**Background**

We make bench instruments in a small machine shop and sell them by catalogue to reagent packers, teaching labs and small formulation labs. These customers fill racks of small glass vials by hand pipette, which is slow and uneven. They need a benchtop 8-channel micro liquid dispenser that fills a rack of 96 open vials from a reagent bottle.

**Goals**

- Fill 96 vials to ISO 8362-1, size 2R (16 mm across, 35 mm high, 7 mm mouth), set out 8 by 12.
- Doses from 5 to 2,000 µl, within 1.5% at 100 µl.
- 96 doses of 100 µl in 12 s or less.
- Take a filled rack of 1.5 kg.
- The user replaces everything that the liquid touches on its way to the vial, without tools.
- Priming waste leaves through the user's 6 mm bore hose.
- If the tips come down on a hand or a vial, they press with 5 N at most, and can be lifted off without power.

**Constraints**

- Bench space 700 mm wide, 450 mm deep and 350 mm high, mains plug excluded.
- 14 kg at most with the rack and empty vials, since one person assembles and lifts it.
- Indoor use with aqueous liquids. A spill on the work surface must not reach the electrics. IEC 61010-1 applies.
- 230 V mains through an IEC C14 inlet. Drives and electronics together draw 150 W at most.
- It uses our stock 7-inch operator panel: bezel 226.5 x 163 mm, cut-out 215 x 152 mm, 24 V.
- 120 instruments a year. Cost to make is 1,400 euros at most, for a list price near 3,900.
- Any tool must pay for itself within three years.

The designer's answer:

## Twelve columns in twelve seconds

Eight tips fill one column at a time, so a rack takes 12 doses and 11 steps. Vials 16 mm across go on an 18 mm pitch, and the columns span 198 mm. At 150 mm/s a step takes 18/150 + 0.1 s for ramps = 0.22 s. If a 100 µl dose takes 0.45 s, the rack takes 12 x 0.45 + 11 x 0.22 = 7.8 s.

The load cases are:
- the 15 N rack, overhung from its carriage
- the torque of eight pumping channels
- a hand under the tips
- liquid on the work surface

## What meters, what moves, what encloses

| Choice | Taken | Rejected, and why |
|---|---|---|
| Metering | Rollers squeezing eight tubes | Eight syringes: each needs a valve and a sliding seal, all wetted, so the user has more parts to replace |
| Filling a row | Rack moves under fixed tips | Moving tips: eight tubes would be dragged through 198 mm at every rack |
| Carriage drive | Toothed belt, 40 mm a turn | The lift's 2 mm screw: 150 mm/s needs 4,500 rpm |
| Tip drive | Nut that only lifts the arm | Nut fixed to the arm: the motor's full thrust would reach a hand |
| Housing | Two formed ABS shells | Injection moulds for 600 mm shells, spread over 360 instruments in three years |

The moving rack costs width. A 232 mm rack and 258 mm of travel need 490 mm, which fits a 580 mm tray. The pump stands on the left above the rack's path. The operator panel is on the right, on a face that leans back 30°, so its bezel takes 163 x cos 30° = 141 mm of height.

## Eight tubes round one rotor

Each tube is silicone, 3 mm outside and 1 mm bore. Eight 6 mm rollers run on a 12 mm radius. The track stands 1.25 mm from them, against 2 mm of tube wall. A turn moves about 60 µl, to be calibrated by weight. So 100 µl is 1.67 turns, or 0.33 s at 300 rpm plus ramps.

I estimate 1.2 N m for eight channels. A 57 mm stepper gives 1.8 N m at 300 rpm on this supply, so it drives the rotor directly, without a reducer. The narrowest link is the shaft's 3 mm tang. At the 2 N m peak it sees 2,000/(0.27 x 10 x 3²) = 82 MPa. Stainless 303 yields in shear at about 0.58 x 190 = 110 MPa, and the working 1.2 N m gives 49 MPa.

Each tube sits in its own cassette. The cassette hooks under a tie rod and latches under a bar, so the user changes a tube by hand. A cam moves the track about 0.1 mm a click, to take up creep and wall tolerance. The tube pushes each track out with an estimated 49 N.

The rear end plate has a boss that passes panel and shell and bears on the frame. The head screws therefore clamp metal, not plastic. Head and motor spacer are both centred in one 24 mm bore.

## A rack that passes over its own waste trough

The rail and belt lie under a deck. A riser comes up through a gap at the deck's rear edge and carries the nest, which clears the drip tray by 3 mm. At home the rack stands right of the tips, and the trough is open to them.

- **Drive:** about 2.2 kg moves. Reaching 150 mm/s in 0.1 s takes 2.2 x 1.5 = 3.3 N plus friction. The motor gives 0.4 N m/6.4 mm = 63 N at standstill, of which I count on 30 N.
- **Overhang:** the rack's centre is 80.5 mm ahead of the riser's face, so 15 N gives 1.2 N m. The worst place is the riser beside its window, where two legs of 12 x 8 mm remain, 108 mm apart. The rack hangs 42 mm right of their middle, so the right leg takes up to 96/108 of the load: 0.89 x 15 x 84.5/128 = 8.8 MPa, against a yield of about 275 MPa.
- **Guide:** the rack's centre is 42 mm right of the carriage's middle, and the guide blocks are at 46 mm, so the weight falls between them.

## Tips that rest on the nut

The arm, its slider and the guide block weigh about 0.3 kg. They rest on the nut's carrier. If the tips meet something, the nut goes on down alone and 3 N remains. A pin in a slot keeps the nut from turning. At the motor's full 1 A, the 2 mm screw would push upward with 140 N before it stalls, for an arm of 3 N. The driver is therefore set to 0.2 A, which leaves 140 x 0.2 = 28 N at a stall and 100 x 0.2 = 20 N usable. The travel is 50 mm: from 30 mm above the vials' mouths to 20 mm inside them.

## Where a spill goes

The deck sits 3 mm below the tray's rim. Liquid that runs off its rear lip falls to the base plate, or onto the carriage plate where that stands, and drains through six slots. A foam seal under the console's front wall dams it off from the electrics in the console. It is cut on edge from 4 mm foam, so that its ends follow the rounded corners of the wall's notch; a straight strip between those corners would leave an opening of about 2.5 mm at each end. The carriage's motor and home sensor stand ahead of the seal, on the wet side. A 1 mm guard, folded round the motor's left side and rear, keeps splashes from the carriage and the slots off its case and plug, and the deck covers it from above. The sensor must stay open to its flag, so it is a potted type with a moulded-on lead, at some extra cost. Waste runs through a hose under the deck to a tail in the tray's left side, and never enters the console.

## Materials and processes at 120 a year

| Pieces | Material | Process, and what it asks |
|---|---|---|
| Console, tray | ABS; console V0 | Pressure formed, routed; 1° draft |
| Base plate | Aluminium 6061 | Laser cut, then drilled and tapped |
| Upright, gussets, slider, arm, rear end plate | Aluminium 6061 | Milled, few clampings |
| Deck, rear cover, blue panel, splash guard | Aluminium 5052 | Laser cut; deck and guard folded |
| Cassettes, cams, latches | Acetal | Injection moulded, 960 of each a year; even walls, draft |
| Rotor shaft, discs, pins, tie rods | Stainless 303 | Turned |
| Rollers | Stainless 304 | Turned from ground bar |
| Rack plates, tip strip | Stainless 304 | Laser cut |
| Trough; drip tray | Acetal; stainless 304 | Milled |
| Seals | Closed-cell foam | Laser cut |

The cassette mould is spread over 2,880 pieces in three years, so it can pay where a shell's mould can't. A 4 mm steel base plate would weigh 5.2 kg against 1.8 kg in aluminium, and take the total to 14.6 kg.

Motors, guides, belt, bearings, drivers, supply, fan, vials and tips are bought. Both slides use the same 12 mm guide, bracket, home flag and sensor.

## Leads that don't move

All motors and sensors are on the frame, so no cable flexes; only the eight outlet tubes follow the lift. The carriage's leads pass the front wall through a grommet 34 mm above the base plate. Leads to the rear cover have loops, so the wired cover can be laid aside.

## Building and servicing it

1. Fit feet, rail, carriage and belt to the base plate, and tape the splash guard to the carriage's motor.
2. Build lift and pump motor on the upright, and stand it on two dowels.
3. Fit the electronics, and wire all but the leads to the carriage's drive, the operator panel and the rear cover.
4. Stick down the seal and add the console. Plug in the panel and pass the carriage's leads through their grommet, then add deck and tray. Console, deck and tray are screwed from below. Four more screws hold the console's front to the upright.
5. Fit the nest, then close the pump head round its rotor. The slot in the shaft's front end shows how the tang stands and turns it into the coupling.
6. Hook on the cassettes, fit the tip arm and push on the tips.
7. Wire and close the rear cover, test earth and insulation, prime and calibrate.

For a new tube, press the latch, swing the cassette up 45° and draw it down off the rod. Tips twist off. Two thumb screws free their connectors.

## Check against the brief

| Target | Verdict |
|---|---|
| 96 2R vials, 8 by 12 | Met; travel passes the last column by 2.5 mm |
| 5 to 2,000 µl; 1.5% at 100 µl | To be tested on every channel. One rotor drives all eight, and 1.5% of volume is 0.0075 mm of bore, so tubes must be matched by weighed dose, or each channel given a trim |
| 96 doses in 12 s | Met by calculation, 7.8 s |
| 1.5 kg rack | Met, 8.8 of 275 MPa in the riser |
| Wetted parts changed without tools | Met: tube, connector, tip |
| Waste to 6 mm hose | Met: barbed tail for 6 mm bore, 19 mm below the trough's elbow |
| 5 N under the tips | Met by weight, 3 N, and a hand lifts the arm off the nut without power; the tubes' pull to be tested |
| 700 x 450 x 350 mm | Met, 609 x 375 x 300 mm |
| 14 kg | Met by estimate, 11.2 kg |
| Spills; IEC 61010-1 | Both to be tested, with the seal closed at its ends, the carriage's motor guarded, its sensor potted, the lift stalling at 28 N, and the carriage's finger trap removed first |
| 230 V, 150 W | Not shown: pump 3.5 A, carriage 1 A, lift 0.2 A and controls 0.5 A at 24 V = 125 W, for which a supply of typically 88% efficiency draws 142 W. That is too close for estimates: measure it, and cut the pump's current if it is over |
| Stock operator panel | Met: cut-out 215 x 152 mm, 24 V |
| 1,400 euros | Not costed, so all parts need quotes before release; formed shells, direct pump drive and shared slide parts serve it |
| Tools repaid in three years | Not costed; only the 960-a-year acetal pieces get injection moulds, whose price, like that of the shells' forming tools, must be set against the saving |

The weak spots that remain:
- A 5 µl dose is 30° of rotor, less than the 45° between rollers, so pulsation shows most there. The buyer has yet to say what error is allowed.
- Tie rod and catch bar bow by 0.1 to 0.2 mm under eight tubes, which opens the middle channels most. The cams take this up.
- No encoder notices lost steps. The home sensors can check the slides between racks; the pump needs an encoder, or proof of its torque reserve.
- Only the controller keeps the carriage still while the tips are inside vials. A sensor that blocks it until the arm is clear has to be added.
One I don't accept untested: a fingertip can be caught between the rising arm and the top of its slot. At 0.2 A the lift stalls there at 28 N. Whether that spares a fingertip, and whether the lift still raises arm and tubes without losing steps, has to be tested along with IEC 61010-1, since the carriage would drag tips that stay in the vials. The carriage can also trap a finger between nest and drip tray, with up to 63 N: its current must be cut, or the gap guarded, before release.

No instrument should go to a customer until the lift has passed both tests and the carriage can no longer trap a finger.

design.py (build123d, millimetres) builds the pieces and their assembly, and ends with product, the parts list, where each made piece names the folder of its shop programs. Its other words: bodies: what moves as one, the first standing still; joins: how the copies of a body hold; joints: a tree, each at 0 in the pose drawn; after: joints that move first; holds_by: the pair that keeps a setting, or hand, or load; stops: copies that meet at the end of a range; couples: gears, screws, belts and cables; followers: pushed along until they touch; springs: their two ends; cables: drawn only; order: each copy with the way it comes from, and how far; show: about six seconds of the product at work; in_place: wound, tied or threaded where it sits; limbs: a latch, tab or flap that bends as part of its piece; yearly: how many are made in a year; spec: the ratings, loads, sizes and flows of such a product; turn: leaves its place by turning; drives: what moves each axis; tools: tool points with their payload; unit: two parts of one bought reducer or screw. Part 1 of 5:

FILE: design.py
"""Benchtop 8-channel peristaltic dispenser for a rack of 96 vials.

X runs to the right, Y to the back, Z up; the origin lies on the bench under the middle of the console's front wall.
"""
import math
from functools import cache

from build123d import *


# ---------------------------------------------------------------- threads and holes (ISO 261, ISO 273)
PITCH = {3: 0.5, 4: 0.7, 8: 1.25}
CLEAR = {3: 3.4, 4: 4.5}
CAP_BORE = {3: 6, 4: 8}
LEAD_IN, END_CHAMFER = 0.4, 0.3
CLINCH_D = 4.2  # the shank of an M3 self-clinching nut
DOWEL_D, DOWEL_L, DOWEL_IN = 3, 10, 6
PIN_FIT = 0.02  # by which a pin's hole is reamed under to hold it, or over to slide on it
DOWEL_TIGHT, DOWEL_FREE = DOWEL_D - PIN_FIT, DOWEL_D + PIN_FIT
DOWEL_SLOT_L = 5  # along the line of two dowels: the round hole locates, and the slot only clocks

# ---------------------------------------------------------------- housing
FOOT_D, FOOT_H, FOOT_WEB = 24, 12, 6
BASE_T, BASE_GAP = 4, 0.5
BASE_TOP = FOOT_H + BASE_T
DRAFT = 1  # the formed shells leave their tools
TAPER = math.tan(math.radians(DRAFT))
CORNER_SHARE = 0.8  # of the wall, by which a formed edge's radius is smaller inside
CONSOLE_W, CONSOLE_D, CONSOLE_H = 598, 185, 300
# A formed wall is thickest at the tool's mouth and thinnest at its floor; both shells are drawn with their mean wall
WALL = 4
LAND_WALL, LAND_R = 3.5, 4  # what the router leaves of it, from the tooled outside, where cover, base plate and blocks fit
LEDGE_Z, LEDGE_D, LEAN = 103, 15, 30
EDGE_R, CROWN_R, BROW_R, BROW_RISE, BLEND_R, COVE_R = 5, 14, 16, 0.4, 4, 8
HOOD_X, HOOD_W, HOOD_TOP = -109, 270, 285
TRAY_W, TRAY_D, TRAY_TOP, TRAY_WALL, TRAY_R, TRAY_EDGE_R = 580, 113, 75, 3, 20, 4
RIM_W, RIM_R, TRAY_SEAM = 10, 10, 0.3
SLIT_X, SLIT_Z, SLIT_L, SLIT_W = -32, 42.5, 388, 2.5
GROMMET_AT, GROMMET_BORE, GROMMET_SEAT, GROMMET_D, GROMMET_LIP = (257, 50), 12, 16, 20, 2  # under the deck
SPILL_SLOTS, SPILL_PITCH, SPILL_SLOT, SPILL_Y = 6, 80, (74, 11, 2), -9.5  # in the base plate, under the deck's lip and gap
FOAM_T, FOAM_FITTED = 2, 1.4  # closed-cell foam, squeezed by 30%
WALL_FOOT = BASE_TOP + FOAM_FITTED
BLOCK_W, BLOCK_T, BLOCK_FLOAT, INSERT_D, INSERT_L = 16, 12, 3, 5, 8
SEAT_DEEP = 0.3  # routed all along the foot of the tray's wall, for the base plate and the blocks
DECK_T, DECK_TOP = 1.5, TRAY_TOP - TRAY_WALL
DECK_W, DECK_FRONT, DECK_BACK, DECK_R = 568, -108.5, -0.5, 14
SKIRT_L, SKIRT_H, LIP_H = 524, 35, 22
GAP_L, GAP_Y, RELIEF = 468, -11, 2
DECK_POSTS = [(x, y) for x in (-266, 266) for y in (-72, -24)]
POST_D, POST_THREAD = 8, 11
STUD_L, STUD_FLANGE, STUD_ROOM = 10, (4.5, 0.8), (5.5, 1.2)  # ISO 13918 PT weld stud M3; diameter and height
DECK_POST_H = DECK_TOP - DECK_T - BASE_TOP
FEET = [(s * x, y) for s in (-1, 1) for x, y in ((240, -74), (266, 155))]
COVER_T, COVER_Y = 1.5, 181
PANEL_W, PANEL_H, PANEL_T, PANEL_R, PANEL_Z = 230, 160, 1, 5, 185
SLEEVE_D, SLEEVE_SEAT = 8, 8.2  # through the wall; they set the panel's distance from the upright
SLOT_X, SLOT_Z, SLOT_W, SLOT_H, SLOT_R = -21, 177, 9, 76, 2
LINER_W, LINER_H, LINER_T, LINER_R, LINER_WALL, LINER_PLAY = 19, 88, 2, 7, 1.5, 0.2
SCREEN_X, SCREEN_UP = 159, 117  # its middle, measured up the slope from the ledge
BEZEL_W, BEZEL_H, BEZEL_T = 226.5, 163, 6
CUTOUT_W, CUTOUT_H, CUTOUT_R, SCREEN_DEEP = 215, 152, 3, 30  # the cut-out of a 7-inch operator panel
FILM_W, FILM_H, FILM_T, PICTURE_W, PICTURE_H = 203, 154, 0.6, 155, 88
CLAMP_X, CLAMP_Z, CLAMP_OUT = 75, -18, 5.5

# ---------------------------------------------------------------- rack, tips and trough
CHANNELS, COLUMNS, VIAL_PITCH = 8, 12, 18
VIAL_D, VIAL_H = 16, 35  # ISO 8362-1, size 2R
RACK_X, RACK_Y, RACK_Z, RACK_T, RACK_R = 142, -90, 95, 1, 10
RACK_TOP_W, RACK_TOP_D, RACK_GUIDE_W, RACK_GUIDE_D, RACK_HOLE, RACK_H = 232, 150, 220, 148, 16.5, 17
RACK_FLOOR_W, RACK_FLOOR_D, RACK_GAP, RACK_POST_D = 216, 138, 2, 6  # close under the guide plate
RACK_GUIDE_Z, RACK_TOP_Z = RACK_T + RACK_GAP, RACK_H - RACK_T
RACK_POST_H = RACK_TOP_Z - RACK_GUIDE_Z - RACK_T
RACK_POSTS = [(i * VIAL_PITCH, j * VIAL_PITCH) for i in (-5, 0, 5) for j in (-3, 3)]  # among the vials
RACK_PINS, RACK_PIN_HOLE, RACK_PIN_PASS = [(-4 * VIAL_PITCH, 0), (4 * VIAL_PITCH, 0)], 7.3, 6.5  # in floor and guide plate
RACK_PIN_D, RACK_PIN_LAND, RACK_PIN_TIP, RACK_PIN_CONE, RACK_PIN_SHANK = 7, 1.2, 1.4, 20, (4, 4.5)
RACK_PIN_H = RACK_PIN_LAND + (RACK_PIN_D - RACK_PIN_TIP) / 2 / math.tan(math.radians(RACK_PIN_CONE))
ROWS = [((CHANNELS - 1) / 2 - j) * VIAL_PITCH for j in range(CHANNELS)]
VIALS = [((i - (COLUMNS - 1) / 2) * VIAL_PITCH, y) for i in range(COLUMNS) for y in ROWS]
ARM_Z, ARM_H, ARM_WEB, ARM_LEDGE_W, ARM_LEDGE_H, ARM_FRONT, ARM_LEDGE_END = 193, 16, 6, 11, 8, -175, -6
ARM_NOSE_R, ARM_LEDGE_R = 4, 2
TIP_X = SLOT_X + (ARM_WEB + ARM_LEDGE_W) / 2
TIP_L, TIP_D = 38, 5.4  # its hub stands in the arm
TIP_COLLAR_D, TIP_COLLAR_H, TIP_SOCKET = 7, 3, 7.2
LUER_TAPER, LUER_END, LUER_MOUTH, LUER_L = 0.06, 4, 4.27, 8.5  # ISO 80369-7 slip cone: the adapter's end, the tip's mouth, their length
TIP_GRIP = 0.05  # by which a tip is stretched on the cone
ADAPTER_HOLE, ADAPTER_PLAY, ADAPTER_SHANK, ADAPTER_FLANGE, ADAPTER_NECK, ADAPTER_BARB = 4.6, 0.1, 1, 1, 3, 7
TIP_SEAT = ARM_LEDGE_H - ADAPTER_FLANGE - ADAPTER_SHANK
TIP_GAP = LUER_L - (LUER_MOUTH + TIP_GRIP - LUER_END) / LUER_TAPER  # over a wedged tip; the standard's widest one goes 1 further
TIP_END = ARM_Z + TIP_SEAT - TIP_GAP - TIP_L
STRIP_W, STRIP_L, STRIP_T, STRIP_HOLE, THUMB_Y = 10, 168, 2, 4, 77
TROUGH_W, TROUGH_BACK, TROUGH_L, TROUGH_H, TROUGH_WALL, TROUGH_R = 28, -22, 76, 11, 2, 3
TROUGH_SEAT_Y, TROUGH_SEAT_H, WELL_L = -67, 7, 51.5
O_RING, O_RING_SEAT = (3.5, 1.5), (7, 1.15)  # ISO 3601 bore and cord; diameter and depth
DRAIN_Y, DRAIN_BOSS_D, DRAIN_BOSS_H, DRAIN_HOLE_D, DRAIN_THREAD = -60, 16, 6, 16.4, 8
ELBOW_DROP, BARB_ROOT, BARB_END, HOSE_D, HOSE_BORE, DRAIN_BORE = 7, 8, 19, 8, 6, 5
ELBOW_Z = DECK_TOP - DRAIN_BOSS_H - ELBOW_DROP
DRIP_W, DRIP_L, DRIP_H, DRIP_T, DRIP_R = 28, 91, 8, 1, 3.5
DRIP_SLOT, DRIP_SLOT_Y, WASHER_T = (20, 5), -71.2, 0.5
DRIP_FALL, DRIP_FLAT = 1, 17  # degrees, down to the level end of the floor on which the screws bear
DRIP_Y = TROUGH_SEAT_Y - 0.2 - DRIP_L / 2
DRIP_SCREWS = [(TIP_X + dx, -80) for dx in (-5, 5)]
OUTLET_AT, OUTLET_D, OUTLET_THREAD, OUTLET_BODY = (-267, -48, 40), 12, 9, (16, 18)  # a union behind the tray's left side; across flats and length
TAIL_THREAD, TAIL_NECK, TAIL_HEX = (10, 8), (13, 8), (15, 3)  # the hose tail that passes that wall; size and length of each
OUTLET_WALL_X = -TRAY_W / 2 - (TRAY_TOP - OUTLET_AT[2]) * TAPER
OUTLET_W, OUTLET_T, OUTLET_FOOT, OUTLET_SCREW_X, OUTLET_SCREW_Z = 30, 1.5, 22, 9, 16  # its bracket

# ---------------------------------------------------------------- pump head
PUMP_X, PUMP_Z, PUMP_SQUARE = -147, 191, 85
GASKET_W, GASKET_RING, GROOVE_W = 4, (51, 35), 5
HEAD_BOSS, HEAD_BOSS_H, HEAD_BOSS_PLAY = [size - GROOVE_W for size in GASKET_RING], PANEL_T + WALL, 1  # it bears on the upright
HEAD_T, HEAD_EDGE_R, CASSETTE_PITCH, CASSETTE_T = 11, 1.5, 10, 9.8
HEAD_GAP = CHANNELS * CASSETTE_PITCH
HEAD_Y = -(PANEL_T + HEAD_T + HEAD_GAP / 2)
HEAD_OUTLINE, HEAD_R = [(-43, -34), (8, -34), (8, -24), (27, -24), (43, -9), (43, 25), (-43, 25)], 3
FACE_OUTLINE = [(-40, -31), (5, -31), (5, -21), (17, -21), (33.5, -4.5), (33.5, 4), (40, 4), (40, 22), (-40, 22)]
FACE_T, FACE_R, FACE_PLAY, FACE_EYE, FACE_MOUNT_EYE, FACE_ROD_EYE = 0.5, 1.5, 0.15, 24, 7.5, 8.5
MOUNTS, MOUNT_SINK = [(-18.5, 0), (18.5, 0)], 7
RODS, ROD_D, ROD_SINK = [(-32, -12.5), (32, -12.5)], 6, 4
ROD_SEAT_D, ROD_SEAT_L, ROD_THREAD = 6.05, 3, 8
ROD_L = HEAD_GAP + 2 * ROD_SEAT_L
CATCH_AT, CATCH_W, CATCH_PLAY, CATCH_L = (38.5, -2), 6, 0.15, HEAD_GAP + HEAD_T
PILOT_D, PILOT_L, PILOT_PLAY = 24, 9, 0.06
ROTOR_BEARING, ROTOR_SEAT_D = (10, 19, 5), 19.01  # 6800-2RS; the standing outer rings slide in H7 seats
HEAD_EYE = 16.5
DISC_ROOM_D, DISC_ROOM_H, END_FLOAT = 34, 4.5, 0.2
BEARING_SEAT = {side: DISC_ROOM_H + ROTOR_BEARING[2] + END_FLOAT * (side < 0) for side in (1, -1)}
BEARING_AT = HEAD_GAP / 2 + DISC_ROOM_H
ROLLERS, ROLLER_CIRCLE, ROLLER_D, ROLLER_L = 8, 12, 6, 79
ROLLER_BEARING, ROLLER_SEAT_D, JOURNAL_D, ROLLER_STEP_D, ROLLER_FLOAT = (3, 7, 3), 6.99, 2.99, 4, 0.3  # 683-2RS
DISC_D, DISC_T, DISC_BORE, DISC_HUB_D, DISC_AT, DISC_PRESS = 33, 3.5, 11, 12.8, 40.4, 0.02
DISC_L, DISC_SEAT_END = BEARING_AT - DISC_AT, BEARING_AT - END_FLOAT
ROLLER_STEP, ROLLER_END = DISC_AT - ROLLER_FLOAT / 2, DISC_AT + ROLLER_BEARING[2]
SHAFT_D, SHAFT_FRONT, SHAFT_BACK = 14, 50.5, -68
CROSS_PIN_D, CROSS_PIN_L, KEYWAY = 2, 16, (16.4, 2.05)
CROSS_PIN_AT = DISC_AT + DISC_T / 2
DISC_SEAT_D, JOURNAL_SEAT_D = DISC_BORE + DISC_PRESS, ROTOR_BEARING[0] + 0.004  # the bearings sit on k5 journals
TANG_W, TANG_L, TANG_PLAY, TANG_LEAD, STACK_SLOT_L = 3, 8, 0.1, 0.8, 4
TUBE_D, TUBE_Z = 3, 6
TUBE_BORE, TUBE_BEND, TUBE_SQUASH = 1, 8, 0.5
OCCLUSION = 1.25  # roller to track with the tab level; plays and load open it to 1.5 at the ends and 1.6 in the middle, of 2 of tube wall
TRACK_R, TRACK_LOW, TRACK_BEND = ROLLER_CIRCLE + ROLLER_D / 2 + OCCLUSION, TUBE_Z + TUBE_D / 2, TUBE_BEND - TUBE_D / 2
TUBE_R = TRACK_R + TUBE_SQUASH - TUBE_D / 2
TUBE_BEND_X, TRACK_BEND_X = (math.sqrt(r**2 - (TUBE_Z + TUBE_BEND) ** 2) for r in (TUBE_R + TUBE_BEND, TRACK_R + TRACK_BEND))
TRACK_LEFT, TRACK_RIGHT, TRACK_WAIST, TRACK_KNEE = -26, 27.5, 25, 25
NECK_AT, NECK_T, TUBE_SLOT = (-27.25, 24.8), 3, 2.8
COLLAR_D, COLLAR_L = 8, 4.5
CASSETTE_LEFT, CASSETTE_RIGHT, CASSETTE_SEAT, CASSETTE_TOP, CASSETTE_R, LEG_W = -42.5, 38, 41, 47, 10, 6.5
DISH_AT, DISH_L, DISH_R, DISH_DEEP, CASSETTE_EDGE_R = (-14.5, 39.5), 33, 15, 1, 1
CASSETTE_WALL, CASSETTE_SKIN, CASSETTE_DRAFT, ROOT_R = 1.8, 2, 0.5, 1
FLOOR_R, HOOK_FLOOR_R = CASSETTE_WALL / 2, 0.75  # where a pocket's walls meet its floor; the hook's is too narrow for more
SHUT_DRAFT, SHUT_LAND = 3, 0.2  # where a room opens to the side, the mould's halves shut at this angle, so far outside the piece
HOOK_PLAY, HOOK_WALL, HOOK_LIP = 0.1, 5.4, 50  # the lip rises this many degrees round the rod
CASSETTE_SWING = 45  # swung so far up, it comes off the rod
EYE_LEFT, EYE_TOP, EYE_LOW, EYE_R, SPLIT_LOW, SPLIT_HIGH, SPLIT_FROM, NUB_W = -35.5, 43.5, 23, 5, 29, 32.5, -20, 4
CAM_PIN, PIVOT_SEAT = (24, 37), 3
PIVOT_BORE, PIVOT_PLAY, PIVOT_HEAD = 4, 0.04, (6, 1)  # cam and latch turn on shoulder pins, whose knurled ends pass these bores freely
KNURL_D, KNURL_DEEP = 3.1, 0.15  # over the crests, which alone stand proud of the seat; drawn plain at that size
LEVER_W, LEVER_L, LEVER_R, TAB_FROM, TAB_T = 4, 22, 1.6, 15.5, 7
CAM_D, CAM_T, CAM_THROW, CAM_SKIN, CAM_SWING = 13, 4, 1.5, 3.3, (-14, 35)
CLICK, CLICK_H, CLICK_FROM, CLICK_TO = 7, 0.25, 5.5, 7.5  # degrees from notch to notch; the ribs' height, and their ends from the pin
CAM_PIN_L = 8  # under its head; its end is flush when its shoulder bears
WAVE_BORE, WAVE_D, WAVE_FREE, WAVE_L, WAVE_SEAT = 4, 6, 2, 1.4, (6.4, 0.5)  # fitted at 1.2 it presses with 10 N; drawn 0.2 longer
ROOM_H = CASSETTE_T - CAM_SKIN
CAM_Z = ROOM_H - CAM_T
LATCH_PIN, LATCH_BOSS_R, LATCH_PLAY, LATCH_SWING = (36, 21), 3.8, 0.2, (0, 5)
LATCH_SOCKET, SOCKET_R, LEG_FLARE = 5.6, 4.5, 25.5  # the leg is this thick and this wide round the latch's pin, below this height
LATCH_PIN_L, EYE_ROOM_H, SOCKET_LOW = CASSETTE_T - PIVOT_HEAD[1], CASSETTE_T - LATCH_SOCKET, LATCH_PIN[1] - SOCKET_R
STEM_W, STEM_TOP, BARB, BARB_H, FOOT_W, HEEL_GAP = 4, 10.5, 1.4, 3.7, 4, 0.4
STEM_X, CATCH_TOP, CATCH_LOW = CATCH_AT[0] - CATCH_W / 2, CATCH_AT[1] + CATCH_W / 2, CATCH_AT[1] - CATCH_W / 2
TRIGGER_X, TRIGGER_T, TRIGGER_LOW, TRIGGER_HIGH = 43.5, 2, 11.5, 16
LATCH_SPRING, LATCH_SPRING_Y, LATCH_NOSE = dict(wire=0.4, outer=4, active_coils=4, free_length=7, fitted_length=4), 13.5, (2.5, 2)
LATCH_SEAT_X, SPRING_NEST_X = 33.5, 28  # the face that its spring presses on, and the back of the wall that it stands on
LATCH_SPRING_X, LATCH_SPRING_Z = LATCH_SEAT_X - LATCH_SPRING["fitted_length"], ROOM_H - LATCH_PLAY - LATCH_SPRING["outer"] / 2
PUMP_MOTOR_W, PUMP_MOTOR_L, PUMP_MOTOR_HOLES, PUMP_MOTOR_PILOT, PUMP_MOTOR_SHAFT = 57, 84, 47.14, 38.1, 8  # NEMA 23
PUMP_MOTOR_FLANGE = 5
SPACER_L, SPACER_FLOOR, SPACER_SPIGOT, SPACER_BORE, SPACER_SEAT, SPACER_R = 28, 4, 3, 20, 38.15, 5
COUPLING_D, COUPLING_L, COUPLING_BORE_L, COUPLING_SLOT_L, COUPLING_Y, COUPLING_SCREW = 18, 24, 14.5, 8, 9, 6
COUPLING_MOUTH = TANG_W + TANG_PLAY + 2 * TANG_LEAD

# ---------------------------------------------------------------- frame
UPRIGHT_T, UPRIGHT_LEFT, UPRIGHT_RIGHT, UPRIGHT_TOP, UPRIGHT_R = 8, -200, -33, 250, 6
UPRIGHT_BACK = WALL + UPRIGHT_T
UPRIGHT_WINDOW = (-146, 85, 66, 100)  # x, z, width, height
UPRIGHT_FEET, UPRIGHT_DOWELS = (-170, -120, -50), (-145, -75)
GUSSET_X, GUSSET_T, GUSSET_D, GUSSET_H, GUSSET_NOSE, GUSSET_RIB = (-192, -100), 8, 70, 120, 16, 15
GUSSET_UP, GUSSET_ALONG, GUSSET_SINK, EDGE_THREAD = (25, 100), (20, 56), 4.4, 10

# ---------------------------------------------------------------- carriage axis
X_TRAVEL = (-256, 2)  # from beyond the last column to the home sensor
HOME_OVERRUN = 2  # how far a flag passes its sensor's beam
MGN12 = dict(rail_w=12, rail_h=8, pitch=25, sink=4.5, w=27, l=45.4, h=13, lift=3, holes=(20, 20), thread=3.5)
X_RAIL_X, X_RAIL_Y, X_RAIL_L = -27, -55, 400
CARRIAGE_X, CARRIAGE_W, CARRIAGE_T, CARRIAGE_FRONT, BLOCK_SPAN = 100, 126, 6, -103, 92
CARRIAGE_Z = BASE_TOP + MGN12["h"]
CARRIAGE_TOP = CARRIAGE_Z + CARRIAGE_T
GUIDE_SINK, PLATE_R = 3, 3
RISER_W, RISER_T, RISER_Y, RISER_SCREWS, RISER_DOWELS = 120, 8, -5.5, (-48, 0, 48), (-24, 24)
NEST_T, NEST_W, NEST_FRONT, NEST_R, NEST_WINDOW, NEST_WINDOW_X, NEST_RELIEF = 5, 200, -152, 6, (54, 92), 35, 7
RISER_H = RACK_Z - NEST_T - CARRIAGE_TOP
MOTOR_W, MOTOR_L, MOTOR_HOLES, MOTOR_PILOT, MOTOR_SHAFT = 42.3, 40, 31, 22, 5  # NEMA 17
MOTOR_THREAD, MOTOR_PLUG = 4.5, 7
BELT_Y, BELT_W, BELT_T, TOOTH_PITCH, TEETH, PULLEY_D = -92, 6, 0.63, 2, 20, 12.2  # GT2; teeth 0.75 high stand on this back
BELT_SQUEEZE = 0.1  # of its back, when the clamp is down on its seat
BELT_GROOVE = BELT_T - BELT_SQUEEZE
BELT_Z = CARRIAGE_TOP - BELT_GROOVE + BELT_T + PULLEY_D / 2
MOTOR_AXIS = BELT_Z - BASE_TOP
X_MOTOR_X, X_MOTOR_Y, BELT_L = 215, -77, 940
IDLER_X = X_MOTOR_X - (BELT_L - TEETH * TOOTH_PITCH) / 2
BRACKET_W, BRACKET_T, BRACKET_R, BRACKET_FOOT, BRACKET_SCREW_X, BRACKET_SCREW_Z = 44, 2, 2, 24, 15, 15
GUARD_T, GUARD_R, GUARD_FRONT, GUARD_RIGHT, GUARD_UP, GUARD_H = 1, 1, -76, 246, 2, 48  # past the motor's plug, and just clear of the base plate
PULLEY_FLANGE_D, PULLEY_GAP, PULLEY_HUB = 16, 7.4, 7
IDLER_BEARING, IDLER_SEAT, IDLER_W, IDLER_LIP_D, SHIM_T = (4, 9, 4), 8.99, 9.2, 7.6, 2  # 684-ZZ
FORK_W, FORK_GAP, FORK_H, FORK_NOSE, FORK_THROAT, FORK_TAIL, FORK_SCREW, FORK_SLOT = 24, 12.2, 33, 7, 13, 27, (-20, 5), 6
FORK_LOCK, FORK_LOCK_THREAD = (0, -(FORK_W + FORK_GAP) / 4), 6.5
GRIP_L, GRIP_W, GRIP_T, GRIP_SCREWS = 30, 21, 4, [(x, y) for x in (-11, 11) for y in (-7, 7)]
GRIP_GROOVE_W, GRIP_GROOVE_RUN, GRIP_DEPTH = 1.5, 7, 0.9  # a round groove for each GT2 tooth
# The buffers stand beyond each end of both travels, where carriage plate and lift slider meet their flanks; they give 1 under 220 N
BUFFER_D, BUFFER_H, BUFFER_GAP, BUFFER_ASIDE = 16, 20, 1, 24
BUFFER_OFF = BUFFER_GAP + BUFFER_D / 2
FLAG_T, FLAG_R, FLAG_L, FLAG_W, FLAG_BLADE, FLAG_H, FLAG_OUT, FLAG_HOLES = 1, 1, 30, 10, 12, 12, 9, (4, 12)
SENSOR_HOLES = 19
X_FLAG = (CARRIAGE_X + CARRIAGE_W / 2 - 16, -36.5)
X_SENSOR = (X_FLAG[0] + FLAG_L + X_TRAVEL[1] - HOME_OVERRUN, X_FLAG[1] + FLAG_OUT - FLAG_T / 2)

# ---------------------------------------------------------------- lift axis
Z_TRAVEL = (-47, 3)  # stalled in the upper buffer, the arm is still about 1.9 short of the slot's end
LIFT_X, LIFT_Z = -56, ARM_Z + ARM_H / 2
Z_RAIL_L, Z_MOTOR_Z, Z_MOTOR_L, SCREW_D, SCREW_L, SCREW_LEAD = 100, 94, 26, 8, 110, 2
Z_RAIL_Z = LIFT_Z + sum(Z_TRAVEL) / 2
SCREW_Y = UPRIGHT_BACK + MOTOR_AXIS
SLIDER_Y = UPRIGHT_BACK + MGN12["h"]
SLIDER_LEFT, SLIDER_RIGHT, SLIDER_H, SLIDER_T = -92, -3, 42, 6
SLIDER_LOW, LOW_BUFFER_X = LIFT_Z - 16, -87  # its top stands over the guide block's, and its lower buffer beside the nut plate
SLIDER_TOP = SLIDER_LOW + SLIDER_H
NOSE_LEFT, NOSE_Y, ARM_END, ARM_SCREWS, ARM_PLAY = -31, 8, 12, (-4.5, 4.5), 0.05
ARM_CORNER_R, ARM_THREAD, SHUTTER_THREAD, SLIDER_THREAD = 3, 9, 7, 8
SHUTTER_T, SHUTTER_DOWN, SHUTTER_UP, SHUTTER_SCREWS = 1, 70, 64, [(-9, -10), (-9, 10)]
NUT_PLATE_W, NUT_PLATE_D, NUT_PLATE_T, NUT_PLATE_SCREWS = 42, 34, 6, (-16, 16)
NUT_BODY_D, NUT_FLANGE_D, NUT_FLANGE_T, NUT_SCREWS = 10, 22, 3.5, (-8, 8)
NUT_PASS, CARRIER_W, CARRIER_D, CARRIER_FRONT, CARRIER_T = 11, 24, 30, 10, 6
GUIDE_PIN_D, GUIDE_PIN_L, GUIDE_PIN_OFF, GUIDE_SLOT = 5, 70, 14, (8, 5.2)  # it keeps the nut from turning
NUT_SEAT, NUT_PLATE_Z = NUT_BODY_D + 0.2, SLIDER_LOW - NUT_PLATE_T
NUT_Z = NUT_PLATE_Z - CARRIER_T
GIVE = Z_TRAVEL[1] + BUFFER_GAP - Z_TRAVEL[0]  # how far the arm can stay behind, or be lifted off, the nut at its lowest
Z_FLAG = (-86, SLIDER_TOP - 16)
Z_SENSOR = (Z_FLAG[0] + FLAG_OUT - FLAG_T / 2, Z_FLAG[1] + FLAG_L + Z_TRAVEL[1] - HOME_OVERRUN)

# ---------------------------------------------------------------- electrics
SUPPLY_AT, SUPPLY_SIZE, SUPPLY_HOLES, TERMINAL_PITCH = (195, 88), (159, 97, 30), (-39, 39), 9.5
PUMP_DRIVER_AT, PUMP_DRIVER = (-191, 138), (118, 75, 34)
SLIDE_DRIVERS_AT, SLIDE_DRIVER, DRIVER_EAR = [(-79, 148), (17, 148)], (86, 55, 21), 4
PLUG_D, PLUG_TOP, EAR_T, TERMINAL_TOP = 10, 18, 4, 20
BOARD_AT, BOARD_W, BOARD_D, BOARD_T, BOARD_R, STANDOFF_D, STANDOFF_L = (40, 60), 100, 70, 1.6, 2, 4.2, 12
BOARD_HOLES = [(x, y) for x in (-45, 45) for y in (-30, 30)]
BOARD_TOP = FOOT_H + STANDOFF_L + BOARD_T
SOCKET_PITCH, SOCKET_H, POWER_PITCH = 2.5, 10, 3.96  # JST XH and VH
SOCKETS = {"pump": (-28, 29, 4), "lift": (-11, 29, 4), "carriage": (6, 29, 4), "fan": (22, 29, 2),
           "lift home": (-28, -29, 3), "panel": (0, -29, 4), "carriage home": (26, -29, 3)}  # x, y on the board, poles
POWER_SOCKET = (41, 10)
EARTH_AT, COVER_EARTH, LUG_T, LUG_L, LOCK_T, EARTH_NUT_H = (160, 160), (160, 75), 0.8, 16, 0.5, 3.2
CLIP_W, CLIP_BORE, CLIP_AXIS, CLIP_LANE = 12, 3.6, 3, -100
INLET_AT, INLET_CUT, INLET_HOLES = (235, 95), (27.5, 47), 40  # IEC 60320 C14 with fuse and switch
INLET_DEEP, INLET_FLANGE, INLET_TABS = 24, 3, {"L": (-7, 12), "N": (7, 12), "PE": (0, -14)}
FAN_AT, FAN_W, FAN_T, FAN_HOLES = (PUMP_X, PUMP_Z), 60, 15, 50
VENT_AT, VENT_W, VENT_L, VENT_PITCH, VENTS = (140, 200), 4, 50, 9, 14
LOOP_TOP = 185  # of the service loops, which let the rear cover lie aside

UP = (Align.CENTER, Align.CENTER, Align.MIN)
DOWN = (Align.CENTER, Align.CENTER, Align.MAX)
CUT = Mode.SUBTRACT


# ================================================================ places and patterns
def front(x, y, z, turn=0):
    """A piece's +Z looks to the front, its +Y up."""
    return Pos(x, y, z) * Rot(90, 0, 0) * Rot(0, 0, turn)


def back(x, y, z, turn=0):
    """A piece's +Z looks to the back, its +Y down."""
    return Pos(x, y, z) * Rot(-90, 0, 0) * Rot(0, 0, turn)


def under(x, y, z):
    """A piece's +Z looks down."""
    return Pos(x, y, z) * Rot(180, 0, 0)


def upright_way(x, y, z):
    """A piece's +Z looks to the back, its +X up."""
    return Location(Plane((x, y, z), (0, 0, 1), (0, 1, 0)))


def square(side, at=(0, 0), high=None):
    return [(at[0] + i * side / 2, at[1] + j * (high or side) / 2) for i in (-1, 1) for j in (-1, 1)]


def rail_holes(guide, length):
    count = int((length - 10) // guide["pitch"]) + 1
    return [(k - (count - 1) / 2) * guide["pitch"] for k in range(count)]


def console_half(y, inset=0):
    return CONSOLE_W / 2 + y * TAPER - inset


def console_top(y, inset=0):
    return CONSOLE_H - (CONSOLE_D - y) * TAPER - inset


def tray_flare(z):
    """How far the tray's inner face at height z stands beyond the outline of its top."""
    return (TRAY_TOP - z) * TAPER - TRAY_WALL


SLOPE = Pos(0, LEDGE_D, LEDGE_Z) * Rot(90 - LEAN, 0, 0)
SCREEN = SLOPE * Pos(SCREEN_X, SCREEN_UP)
HEAD = front(PUMP_X, HEAD_Y, PUMP_Z)
X_MOTOR = front(X_MOTOR_X, X_MOTOR_Y, BELT_Z)
Z_MOTOR = Pos(LIFT_X, SCREW_Y, Z_MOTOR_Z)
IDLER = front(IDLER_X, BELT_Y, BELT_Z)
PUMP_MOTOR = front(PUMP_X, UPRIGHT_BACK + SPACER_L, PUMP_Z)
RACK = Pos(RACK_X, RACK_Y, RACK_Z)
OUTLET = Location(Plane(OUTLET_AT, (0, 1, 0), (1, 0, 0)))
OUTLET_WALL, TAIL = (OUTLET * under(0, 0, z) for z in (OUTLET_WALL_X - OUTLET_AT[0], -OUTLET_BODY[1]))
CLAMPS = [SCREEN * Rot(0, 0, turn) * Pos(x, CUTOUT_H / 2, CLAMP_Z) for turn in (0, 180) for x in (-CLAMP_X, CLAMP_X)]
CASSETTES = [HEAD * Pos(0, 0, (k - (CHANNELS - 1) / 2) * CASSETTE_PITCH - CASSETTE_T / 2) for k in range(CHANNELS)]
ROLLER_AT = [(p.position.X, p.position.Y) for p in PolarLocations(ROLLER_CIRCLE, ROLLERS, 180 / ROLLERS)]
PANEL_SCREWS = square(PUMP_SQUARE, (PUMP_X, PUMP_Z))
PUMP_SCREWS = [(PUMP_X + x, PUMP_Z + z) for x, z in MOUNTS]
X_RAIL_SCREWS = [(X_RAIL_X + s, X_RAIL_Y) for s in rail_holes(MGN12, X_RAIL_L)]
Z_RAIL_SCREWS = [(LIFT_X, Z_RAIL_Z + s) for s in rail_holes(MGN12, Z_RAIL_L)]
X_BUFFERS = [(CARRIAGE_X + end + s * (CARRIAGE_W / 2 + BUFFER_OFF), X_RAIL_Y - s * BUFFER_ASIDE) for s, end in zip((-1, 1), X_TRAVEL)]
Z_BUFFERS = [(LOW_BUFFER_X, SLIDER_LOW + Z_TRAVEL[0] - BUFFER_OFF), (LIFT_X, SLIDER_TOP + Z_TRAVEL[1] + BUFFER_OFF)]
X_BLOCKS = [(CARRIAGE_X + s * BLOCK_SPAN / 2, X_RAIL_Y) for s in (-1, 1)]
X_BLOCK_SCREWS = [p for at in X_BLOCKS for p in square(MGN12["holes"][0], at)]
Z_BLOCK_SCREWS = square(MGN12["holes"][0], (LIFT_X, LIFT_Z))
X_BRACKET_SCREWS = [(X_MOTOR_X + s * BRACKET_SCREW_X, X_MOTOR_Y - BRACKET_SCREW_Z) for s in (-1, 1)]
Z_BRACKET_SCREWS = [(LIFT_X + s * BRACKET_SCREW_X, Z_MOTOR_Z + BRACKET_SCREW_Z) for s in (-1, 1)]
X_SENSOR_SCREWS = [(X_SENSOR[0], X_SENSOR[1] + s * SENSOR_HOLES / 2) for s in (-1, 1)]
Z_SENSOR_SCREWS = [(Z_SENSOR[0] + s * SENSOR_HOLES / 2, Z_SENSOR[1]) for s in (-1, 1)]
X_FLAG_SCREWS = [(X_FLAG[0] + s, X_FLAG[1]) for s in FLAG_HOLES]
Z_FLAG_SCREWS = [(Z_FLAG[0], Z_FLAG[1] + s) for s in FLAG_HOLES]
FORK_SCREWS = [(FORK_SCREW[0], s * FORK_SCREW[1]) for s in (-1, 1)]
TENSION_SCREWS = [(IDLER_X + x, BELT_Y + y) for x, y in FORK_SCREWS]
BELT_SCREWS = [(CARRIAGE_X + x, BELT_Y + y) for x, y in GRIP_SCREWS]
RISER_SCREWS_AT = [(CARRIAGE_X + x, RISER_Y) for x in RISER_SCREWS]
RISER_DOWELS_AT = [(CARRIAGE_X + x, RISER_Y) for x in RISER_DOWELS]
GUSSET_SCREWS = [(x, BASE_TOP + z) for x in GUSSET_X for z in GUSSET_UP]
FRAME_SCREWS = [(x, WALL + UPRIGHT_T / 2) for x in UPRIGHT_FEET] + [(x, UPRIGHT_BACK + y) for x in GUSSET_X for y in GUSSET_ALONG]
FRAME_DOWELS = [(x, WALL + UPRIGHT_T / 2) for x in UPRIGHT_DOWELS]
SUPPLY_SCREWS = [(SUPPLY_AT[0] + x, SUPPLY_AT[1]) for x in SUPPLY_HOLES]
DRIVERS = [(PUMP_DRIVER_AT, PUMP_DRIVER), *((at, SLIDE_DRIVER) for at in SLIDE_DRIVERS_AT)]
DRIVER_SCREWS = [(x + s * (size[0] / 2 - DRIVER_EAR), y) for (x, y), size in DRIVERS for s in (-1, 1)]
STANDOFFS = [(BOARD_AT[0] + x, BOARD_AT[1] + y) for x, y in BOARD_HOLES]
INLET_SCREWS = [(INLET_AT[0] + s * INLET_HOLES / 2, INLET_AT[1]) for s in (-1, 1)]
THUMB_SCREWS = [(TIP_X, RACK_Y + s * THUMB_Y) for s in (-1, 1)]
TIPS = [(TIP_X, RACK_Y + y) for y in ROWS]
OUTLET_SCREWS = [(OUTLET_AT[0] + OUTLET_SCREW_Z, OUTLET_AT[1] + s * OUTLET_SCREW_X) for s in (-1, 1)]

# The shell blocks stand on routed lands; those on the console's thin front wall meet slots in the base plate
BLOCK_IN = BLOCK_W / 2
TRAY_LAND = tray_flare(FOOT_H) + SEAT_DEEP
TRAY_BLOCKS = [*(Pos(x, BLOCK_IN - TRAY_D - TRAY_LAND, BASE_TOP) for x in (-150, 0, 150)),
               *(Pos(s * (TRAY_W / 2 + TRAY_LAND - BLOCK_IN), -45, BASE_TOP) for s in (-1, 1))]
WALL_SCREWS = [(x, WALL + BLOCK_IN) for x in (-218, 60, 200)]
CONSOLE_BLOCKS = [*(Pos(x, y, BASE_TOP) for x, y in WALL_SCREWS),
                  *(Pos(s * console_half(130, LAND_WALL), 130, BASE_TOP) * Rot(0, 0, -s * DRAFT) * Pos(-s * BLOCK_IN, 0) for s in (-1, 1))]
COVER_BLOCKS = [*(front(s * (console_half(COVER_Y, LAND_WALL) - BLOCK_IN), COVER_Y, z) for s in (-1, 1) for z in (60, 190)),
                *(front(x, COVER_Y, console_top(COVER_Y, LAND_WALL) - BLOCK_IN) for x in (-150, 150))]
SHELL_SCREWS = [(p.position.X, p.position.Y) for p in TRAY_BLOCKS + CONSOLE_BLOCKS]
COVER_SCREWS = [(p.position.X, p.position.Z) for p in COVER_BLOCKS]


# ================================================================ features
def holes(plane, points, d, depth):
    """Plain holes that go from the plane into the piece."""
    with Locations(plane), Locations(*points):
        Cylinder(d / 2, depth, align=DOWN, mode=CUT)


def sinks(plane, points, mouth):
    """90 degree countersinks or lead-ins, of this diameter at the plane."""
    with Locations(plane), Locations(*points):
        Cone(0, mouth / 2, mouth / 2, align=DOWN, mode=CUT)


def pilot_depth(d, depth):
    return depth + 3 * PITCH[d]


def tapped(plane, points, d, depth):
    """Blind threads, with the core hole three pitches deeper."""
    holes(plane, points, d - PITCH[d], pilot_depth(d, depth))
    holes(plane, points, d, depth)


def dowel_seats(plane, points, depth):
    """For two dowels in line along the plane's X: a hole for the first, and a slot of the same width for the second."""
    holes(plane, points[:1], DOWEL_FREE, depth)
    with BuildSketch(plane, mode=Mode.PRIVATE) as slot:
        with Locations(points[1]):
            SlotOverall(DOWEL_SLOT_L, DOWEL_FREE)
    extrude(slot.sketch, amount=-depth, mode=CUT)


def rounded(points, radius):
    with BuildSketch() as outline:
        Polygon(*points, align=None)
        fillet(outline.vertices(), radius)
    return outline.sketch


def revolved(*outline):
    """A half section, as (radius, z), ready to be turned about Z."""
    with BuildSketch(Plane.XZ) as half:
        Polygon(*outline, align=None)
    return half.sketch


def flange(origin, outward, length, t, r, height, fold=1):
    """The section of a right-angled flange, placed to be extruded both ways by length / 2.
    origin: the middle of the line where the bend begins, on the sheet's underside; fold: 1 up, -1 down."""
    start = Vector(origin) + Vector(0, 0, 0 if fold > 0 else t)
    plane = Plane(start, x_dir=outward, z_dir=Vector(outward).cross(Vector(0, 0, fold)))
    with BuildSketch(plane) as section:
        with Locations((0, r + t)):
            Circle(r + t)
            Circle(r, mode=CUT)
        Rectangle(r + t, r + t, align=Align.MIN, mode=Mode.INTERSECT)
        with Locations((r, r + t)):
            Rectangle(t, height - r - t, align=Align.MIN)
    return dict(to_extrude=section.sketch, amount=length / 2, both=True)


# ================================================================ housing
def console_body(inset, bottom, rear):
    """The console as a solid, inset from its outer skin; it is open toward bottom and rear."""
    lean, low, grow = math.radians(LEAN), bottom - 20, inset * TAPER - inset
    half, ledge, top = CONSOLE_W / 2 + grow, LEDGE_Z + grow, HOOD_TOP + grow
    left, right = HOOD_X - HOOD_W / 2 - grow, HOOD_X + HOOD_W / 2 + grow
    slope_y = lambda z: LEDGE_D + (z - LEDGE_Z) * math.tan(lean) + inset / math.cos(lean)
    knee, brow = LEDGE_Z - 20, console_top(slope_y(CONSOLE_H), inset) + BROW_RISE
    with BuildPart() as body:
        # the desk, with its leaning face
        with BuildSketch(Plane.XZ) as desk:
            with Locations((0, low)):
                Rectangle(2 * console_half(0, inset), console_top(0, inset) - low, align=(Align.CENTER, Align.MIN))
            fillet(desk.vertices().group_by(Axis.Y)[-1], CROWN_R - inset)
        extrude(amount=-(rear + 5), taper=-DRAFT)
        with BuildSketch(Plane.YZ) as side:
            Polygon((slope_y(knee), knee), (slope_y(knee), low - 30), (rear + 9, low - 30), (rear + 9, brow + 3), (slope_y(brow), brow), align=None)
            fillet([v for v in side.vertices() if abs(v.Y - brow) < 0.01], BROW_R - inset)
        extrude(amount=CONSOLE_W, both=True, mode=Mode.INTERSECT)
        # the ledge, and the hood over the pump's drive
        with BuildSketch(Plane.XZ.offset(-inset)) as hood:
            Polygon((-half, low), (half, low), (half, ledge), (right, ledge), (right, top), (left, top), (left, ledge), (-half, ledge), align=None)
            fillet([v for v in hood.vertices() if abs(v.Y - top) < 0.01], CROWN_R + grow)
            fillet([v for v in hood.vertices() if abs(v.Y - ledge) < 0.01 and abs(v.X) < half - 1], COVE_R - grow)
        extrude(amount=-(rear + 5 - inset), taper=-DRAFT)
        with Locations((0, rear, bottom)):
            Box(2 * CONSOLE_W, 2 * CONSOLE_D, 2 * CONSOLE_H, align=(Align.CENTER, Align.MAX, Align.MIN), mode=Mode.INTERSECT)
        # the blend of hood and ledge into the desk, then every edge that faces the front
        slope = body.faces().filter_by(Plane(SLOPE))[0]
        fillet([e for e in slope.edges() if abs(e.center().X) < half - 5 and e.center().Z < top + 4], BLEND_R + inset)
        walls = [*body.faces().filter_by(lambda f: f.geom_type == GeomType.PLANE and abs(f.center().X) > half - 1), body.faces().sort_by(Axis.Y)[0]]
        fillet([e for f in walls for e in f.edges() if e.center().Z > bottom + 1 and e.center().Y < CONSOLE_D / 2], EDGE_R - CORNER_SHARE * inset)
    return body.part


def liner_hole():
    with BuildSketch() as hole:
        with Locations((SLOT_X, SLOT_Z)):
            RectangleRounded(SLOT_W + 2 * (LINER_WALL + LINER_PLAY), SLOT_H + 2 * (LINER_WALL + LINER_PLAY), SLOT_R + LINER_WALL + LINER_PLAY)
    return hole.sketch


def boss_hole():
    with BuildSketch() as hole:
        with Locations((PUMP_X, PUMP_Z)):
            SlotOverall(*(size + HEAD_BOSS_PLAY for size in HEAD_BOSS))
    return hole.sketch


NOTCH_W = TRAY_W + 2 * tray_flare(BASE_TOP)


def wall_notch():
    """What the front wall loses over the base plate and its seal"""
    with BuildSketch() as notch:
        RectangleRounded(NOTCH_W, WALL_FOOT, CUTOUT_R, align=(Align.CENTER, Align.MIN))
    return notch.sketch


COVER_LAND_Y = COVER_Y - BLOCK_T


def cover_land():
    """The rebate for the rear cover and its blocks, as seen from the front"""
    with BuildSketch() as land:
        with Locations((0, console_top(COVER_Y, LAND_WALL))):
            RectangleRounded(2 * console_half(COVER_Y, LAND_WALL), CONSOLE_H + CROWN_R, CROWN_R, align=(Align.CENTER, Align.MAX))
    return land.sketch


def base_land():
    """The rebate for the base plate and its blocks along the console's sides, in plan"""
    right = [(console_half(y, LAND_WALL), y) for y in (WALL + BASE_GAP, CONSOLE_D + 2 * LAND_R)]
    return rounded([*right, *((-x, y) for x, y in reversed(right))], LAND_R)


@cache
def make_console():
    with BuildPart() as console:
        add(console_body(0, FOOT_H, CONSOLE_D))
        add(console_body(WALL, FOOT_H - 2, CONSOLE_D + 2), mode=CUT)
        extrude(Plane.XZ.offset(-COVER_LAND_Y) * cover_land(), amount=COVER_LAND_Y - CONSOLE_D, mode=CUT)
        extrude(base_land(), amount=BASE_TOP + BLOCK_T, mode=CUT)
        with BuildSketch(Plane.XZ):
            add([liner_hole(), boss_hole(), wall_notch()])
        extrude(amount=-WALL - 1, mode=CUT)
        holes(Plane.XZ, PANEL_SCREWS, SLEEVE_SEAT, WALL + 1)
        holes(Plane.XZ, [GROMMET_AT], GROMMET_SEAT, WALL + 1)
        with BuildSketch(Plane(SCREEN)):
            RectangleRounded(CUTOUT_W, CUTOUT_H, CUTOUT_R)
        extrude(amount=WALL + 1, both=True, mode=CUT)
    return console.part


@cache
def make_wall_seal():
    """Under the console's front wall; it dams the wet side off from the electrics, and its ends follow the notch's corners"""
    with BuildPart() as seal:
        extrude(Plane.XZ.offset(-WALL / 2) * (Pos(0, FOAM_T - FOAM_FITTED - BASE_TOP) * wall_notch()), amount=WALL)
        split(bisect_by=Plane.XY, keep=Keep.TOP)
    return seal.part


def tray_body(inset, bottom, rear):
    """The tray as a solid, inset from its outer skin; it is open toward bottom and rear."""
    grow = inset * TAPER - inset
    with BuildPart() as body:
        with BuildSketch(Plane.XY.offset(TRAY_TOP - inset)):
            with Locations((0, -TRAY_D - grow)):
                RectangleRounded(TRAY_W + 2 * grow, TRAY_D + rear + 2 * grow, TRAY_R + grow, align=(Align.CENTER, Align.MIN))
        extrude(amount=bottom - TRAY_TOP + inset, taper=-DRAFT)
        fillet(body.faces().sort_by(Axis.Z)[-1].edges(), TRAY_EDGE_R - CORNER_SHARE * inset)
    return body.part


def tray_opening():
    with BuildSketch() as opening:
        with Locations((0, RIM_W - TRAY_D)):
            RectangleRounded(TRAY_W - 2 * RIM_W, TRAY_D + RIM_R, RIM_R, align=(Align.CENTER, Align.MIN))
    return opening.sketch


def tray_land():
    """The rebate for the base plate and the blocks, in plan"""
    with BuildSketch() as land:
        with Locations((0, -TRAY_D - TRAY_LAND)):
            RectangleRounded(TRAY_W + 2 * TRAY_LAND, TRAY_D + TRAY_R, TRAY_R + TRAY_LAND, align=(Align.CENTER, Align.MIN))
    return land.sketch

@cache
def make_tray():
    with BuildPart() as tray:
        add(tray_body(0, FOOT_H, TRAY_R + 5))
        add(tray_body(TRAY_WALL, FOOT_H - 2, TRAY_R + 5), mode=CUT)
        split(bisect_by=Plane.XZ.offset(TRAY_SEAM), keep=Keep.TOP)
        extrude(tray_land(), amount=BASE_TOP + BLOCK_T, mode=CUT)
        holes(Plane(OUTLET_WALL).offset(TRAY_WALL), [(0, 0)], GROMMET_SEAT, 3 * TRAY_WALL)
        extrude(Plane.XY.offset(TRAY_TOP) * tray_opening(), amount=-TRAY_WALL - 1, mode=CUT)
        with BuildSketch(Plane.XZ.offset(TRAY_D)):
            with Locations((SLIT_X, SLIT_Z)):
                SlotOverall(SLIT_L, SLIT_W)
        extrude(amount=TRAY_WALL + 1, both=True, mode=CUT)
    return tray.part


@cache
def make_shell_block():
    """Cemented into a shell"""
    with BuildPart() as block:
        Box(BLOCK_W, BLOCK_W, BLOCK_T, align=UP)
        holes(Plane.XY.offset(BLOCK_T), [(0, 0)], INSERT_D, BLOCK_T)
    return block.part


def base_outline():
    nose, step, tail = -TRAY_D - tray_flare(BASE_TOP) + BASE_GAP, WALL + 2 * BASE_GAP, COVER_Y - BASE_GAP
    narrow = NOTCH_W / 2 - BASE_GAP
    right = [(narrow, nose), (narrow, step), *((console_half(y, LAND_WALL + BASE_GAP), y) for y in (step, tail))]
    with BuildSketch() as outline:
        Polygon(*right, *((-x, y) for x, y in reversed(right)), align=None)
        fillet(outline.vertices().group_by(Axis.Y)[0], TRAY_R - TRAY_WALL + 1)
        fillet([v for v in outline.vertices() if v.Y > 0 and abs(v.X) > narrow + 1], LAND_R)
        with Locations(*TENSION_SCREWS):
            SlotCenterToCenter(FORK_SLOT, CLEAR[4], mode=CUT)
        with Locations(*WALL_SCREWS):
            SlotCenterToCenter(BLOCK_FLOAT, CLEAR[4], rotation=90, mode=CUT)
        with Locations((0, SPILL_Y)), GridLocations(SPILL_PITCH, 0, SPILL_SLOTS, 1):
            RectangleRounded(*SPILL_SLOT, mode=CUT)
    return outline.sketch


BASE_HOLES = {CLEAR[3]: DECK_POSTS + SUPPLY_SCREWS, CLEAR[4]: SHELL_SCREWS + FRAME_SCREWS}
BASE_THREADS = {3: X_RAIL_SCREWS + X_SENSOR_SCREWS + DRIVER_SCREWS, 4: FEET + X_BRACKET_SCREWS + X_BUFFERS + OUTLET_SCREWS}
BASE_FITS = {DOWEL_TIGHT: FRAME_DOWELS, 4: [EARTH_AT], STANDOFF_D: STANDOFFS}


@cache
def make_base_plate():
    """Carries every module; a spill from the deck falls through its slots, ahead of the wall's seal"""
    with BuildPart() as base:
        extrude(base_outline(), amount=BASE_T)
        for table in (BASE_HOLES, BASE_THREADS, BASE_FITS):
            for d, points in table.items():
                holes(Plane.XY.offset(BASE_T), points, d, BASE_T)
    return base.part


DECK_SKIRT_Y, DECK_LIP_Y, LIP_L = DECK_FRONT + 2 * DECK_T, GAP_Y - 2 * DECK_T, GAP_L - 2 * RELIEF
DECK_FLANGES = [((0, DECK_SKIRT_Y, 0), (0, -1, 0), SKIRT_L, DECK_T, DECK_T, SKIRT_H, -1), ((0, DECK_LIP_Y, 0), (0, 1, 0), LIP_L, DECK_T, DECK_T, LIP_H, -1)]


def deck_face():
    """The deck's flat top, from the bend of its skirt to the bend of its drip lip."""
    with BuildSketch() as face:
        with Locations((0, DECK_SKIRT_Y)):
            Rectangle(DECK_W, DECK_BACK - DECK_SKIRT_Y, align=(Align.CENTER, Align.MIN))
        fillet(face.vertices().group_by(Axis.Y)[0], DECK_R)
        with Locations((0, DECK_LIP_Y)):
            Rectangle(GAP_L, -DECK_LIP_Y, align=(Align.CENTER, Align.MIN), mode=CUT)
        with Locations(*((s * (GAP_L - RELIEF) / 2, DECK_LIP_Y) for s in (-1, 1))):
            Circle(RELIEF / 2, mode=CUT)
    return face.sketch


@cache
def make_deck():
    """The black skirt closes the tray's slit from behind; the lip stiffens the rear edge and keeps drips off the rail."""
    with BuildPart() as deck:
        extrude(deck_face(), amount=DECK_T)
        for words in DECK_FLANGES:
            extrude(**flange(*words))
        holes(Plane.XY.offset(DECK_T), DRIP_SCREWS, CLINCH_D, DECK_T)
        holes(Plane.XY.offset(DECK_T), [(TIP_X, DRAIN_Y)], DRAIN_HOLE_D, DECK_T)
    return deck.part


@cache
def make_deck_post():
    """Screwed on a weld stud under the deck"""
    with BuildPart() as post:
        Cylinder(POST_D / 2, DECK_POST_H, align=UP)
        chamfer(post.edges().filter_by(GeomType.CIRCLE), LEAD_IN)
        tapped(Plane.XY.offset(DECK_POST_H), [(0, 0)], 3, POST_THREAD)
        tapped(Plane.YX, [(0, 0)], 3, POST_THREAD)
        holes(Plane.XY.offset(DECK_POST_H), [(0, 0)], *STUD_ROOM)
    return post.part


@cache
def make_rear_cover():
    """Drawn as seen from the front, with vents, the fan's grille and the mains inlet's opening"""
    with BuildPart() as cover:
        with BuildSketch() as sheet:
            with Locations((0, FOOT_H)):
                Rectangle(2 * console_half(COVER_Y, LAND_WALL + BASE_GAP), console_top(COVER_Y, LAND_WALL + BASE_GAP) - FOOT_H, align=(Align.CENTER, Align.MIN))
            fillet(sheet.vertices().group_by(Axis.Y)[-1], CROWN_R)
            fillet(sheet.vertices().group_by(Axis.Y)[0], PLATE_R)
            with Locations(VENT_AT), GridLocations(VENT_PITCH, 0, VENTS, 1):
                SlotOverall(VENT_L, VENT_W, rotation=90, mode=CUT)
            for k in range(-4, 5):
                across = k * (VENT_W + 2)
                with Locations((FAN_AT[0] + across, FAN_AT[1])):
                    SlotOverall(round(2 * math.sqrt((FAN_W / 2 - 2) ** 2 - across**2)), VENT_W, rotation=90, mode=CUT)
            with Locations(INLET_AT):
                RectangleRounded(INLET_CUT[0] + 0.5, INLET_CUT[1] + 0.5, 1, mode=CUT)
        extrude(amount=COVER_T)
        top = Plane.XY.offset(COVER_T)
        holes(top, COVER_SCREWS + square(FAN_HOLES, FAN_AT), CLEAR[4], COVER_T)
        holes(top, INLET_SCREWS, CLEAR[3], COVER_T)
        holes(top, [COVER_EARTH], 4, COVER_T)
    return cover.part


@cache
def make_blue_panel():
    with BuildPart() as panel:
        with BuildSketch():
            with Locations((HOOD_X, PANEL_Z)):
                RectangleRounded(PANEL_W, PANEL_H, PANEL_R)
            add([liner_hole(), boss_hole()], mode=CUT)
        extrude(amount=PANEL_T)
        holes(Plane.XY.offset(PANEL_T), PANEL_SCREWS, CLEAR[4], PANEL_T)
    return panel.part


@cache
def make_slot_liner():
    with BuildPart() as liner:
        with BuildSketch():
            RectangleRounded(LINER_W, LINER_H, LINER_R)
        extrude(amount=LINER_T)
        with BuildSketch():
            RectangleRounded(SLOT_W + 2 * LINER_WALL, SLOT_H + 2 * LINER_WALL, SLOT_R + LINER_WALL)
        extrude(amount=-PANEL_T - WALL)
        with BuildSketch():
            RectangleRounded(SLOT_W, SLOT_H, SLOT_R)
        extrude(amount=PANEL_T + WALL, both=True, mode=CUT)
    return liner.part


# ================================================================ frame
UPRIGHT_THREADS = {3: Z_RAIL_SCREWS + Z_SENSOR_SCREWS,
                   4: PANEL_SCREWS + PUMP_SCREWS + square(PUMP_MOTOR_HOLES, (PUMP_X, PUMP_Z)) + Z_BRACKET_SCREWS + Z_BUFFERS}


@cache
def make_upright():
    """Drawn as seen from the front; the pump, its motor and the lift hang on it"""
    with BuildPart() as upright:
        with BuildSketch() as plate:
            with Locations((UPRIGHT_LEFT, BASE_TOP)):
                Rectangle(UPRIGHT_RIGHT - UPRIGHT_LEFT, UPRIGHT_TOP - BASE_TOP, align=Align.MIN)
            fillet(plate.vertices().group_by(Axis.Y)[-1], UPRIGHT_R)
            with Locations(UPRIGHT_WINDOW[:2]):
                RectangleRounded(*UPRIGHT_WINDOW[2:], 2 * UPRIGHT_R, mode=CUT)
        extrude(amount=UPRIGHT_T)
        face, sole = Plane.XY.offset(UPRIGHT_T), Plane.XZ.offset(-BASE_TOP)
        holes(face, [(PUMP_X, PUMP_Z)], PILOT_D, UPRIGHT_T)
        sinks(face, [(PUMP_X, PUMP_Z)], PILOT_D + 2 * LEAD_IN)
        for d, points in UPRIGHT_THREADS.items():
            holes(face, points, d, UPRIGHT_T)
        holes(face, GUSSET_SCREWS, CLEAR[4], UPRIGHT_T)
        holes(face, GUSSET_SCREWS, CAP_BORE[4], GUSSET_SINK)
        tapped(sole, [(x, UPRIGHT_T / 2) for x in UPRIGHT_FEET], 4, EDGE_THREAD)
        dowel_seats(sole, [(x, UPRIGHT_T / 2) for x in UPRIGHT_DOWELS], DOWEL_IN + 1)
    return upright.part


@cache
def make_gusset():
    with BuildPart() as gusset:
        with BuildSketch():
            Polygon((0, 0), (GUSSET_D, 0), (GUSSET_D, GUSSET_NOSE), (GUSSET_NOSE, GUSSET_H), (0, GUSSET_H), align=None)
            add(rounded([(GUSSET_RIB, GUSSET_RIB + 2), (GUSSET_D - GUSSET_RIB, GUSSET_RIB + 2), (GUSSET_RIB, GUSSET_H - 26)], 7), mode=CUT)
        extrude(amount=GUSSET_T)
        tapped(Plane.XZ, [(y, GUSSET_T / 2) for y in GUSSET_ALONG], 4, EDGE_THREAD)
        tapped(Plane.ZY, [(GUSSET_T / 2, z) for z in GUSSET_UP], 4, EDGE_THREAD)
    return gusset.part


BRACKET_BEND_Y = -MOTOR_AXIS + BRACKET_T + BRACKET_R
BRACKET_FLANGE = ((0, BRACKET_BEND_Y, 0), (0, -1, 0), BRACKET_W, BRACKET_T, BRACKET_R, BRACKET_FOOT)
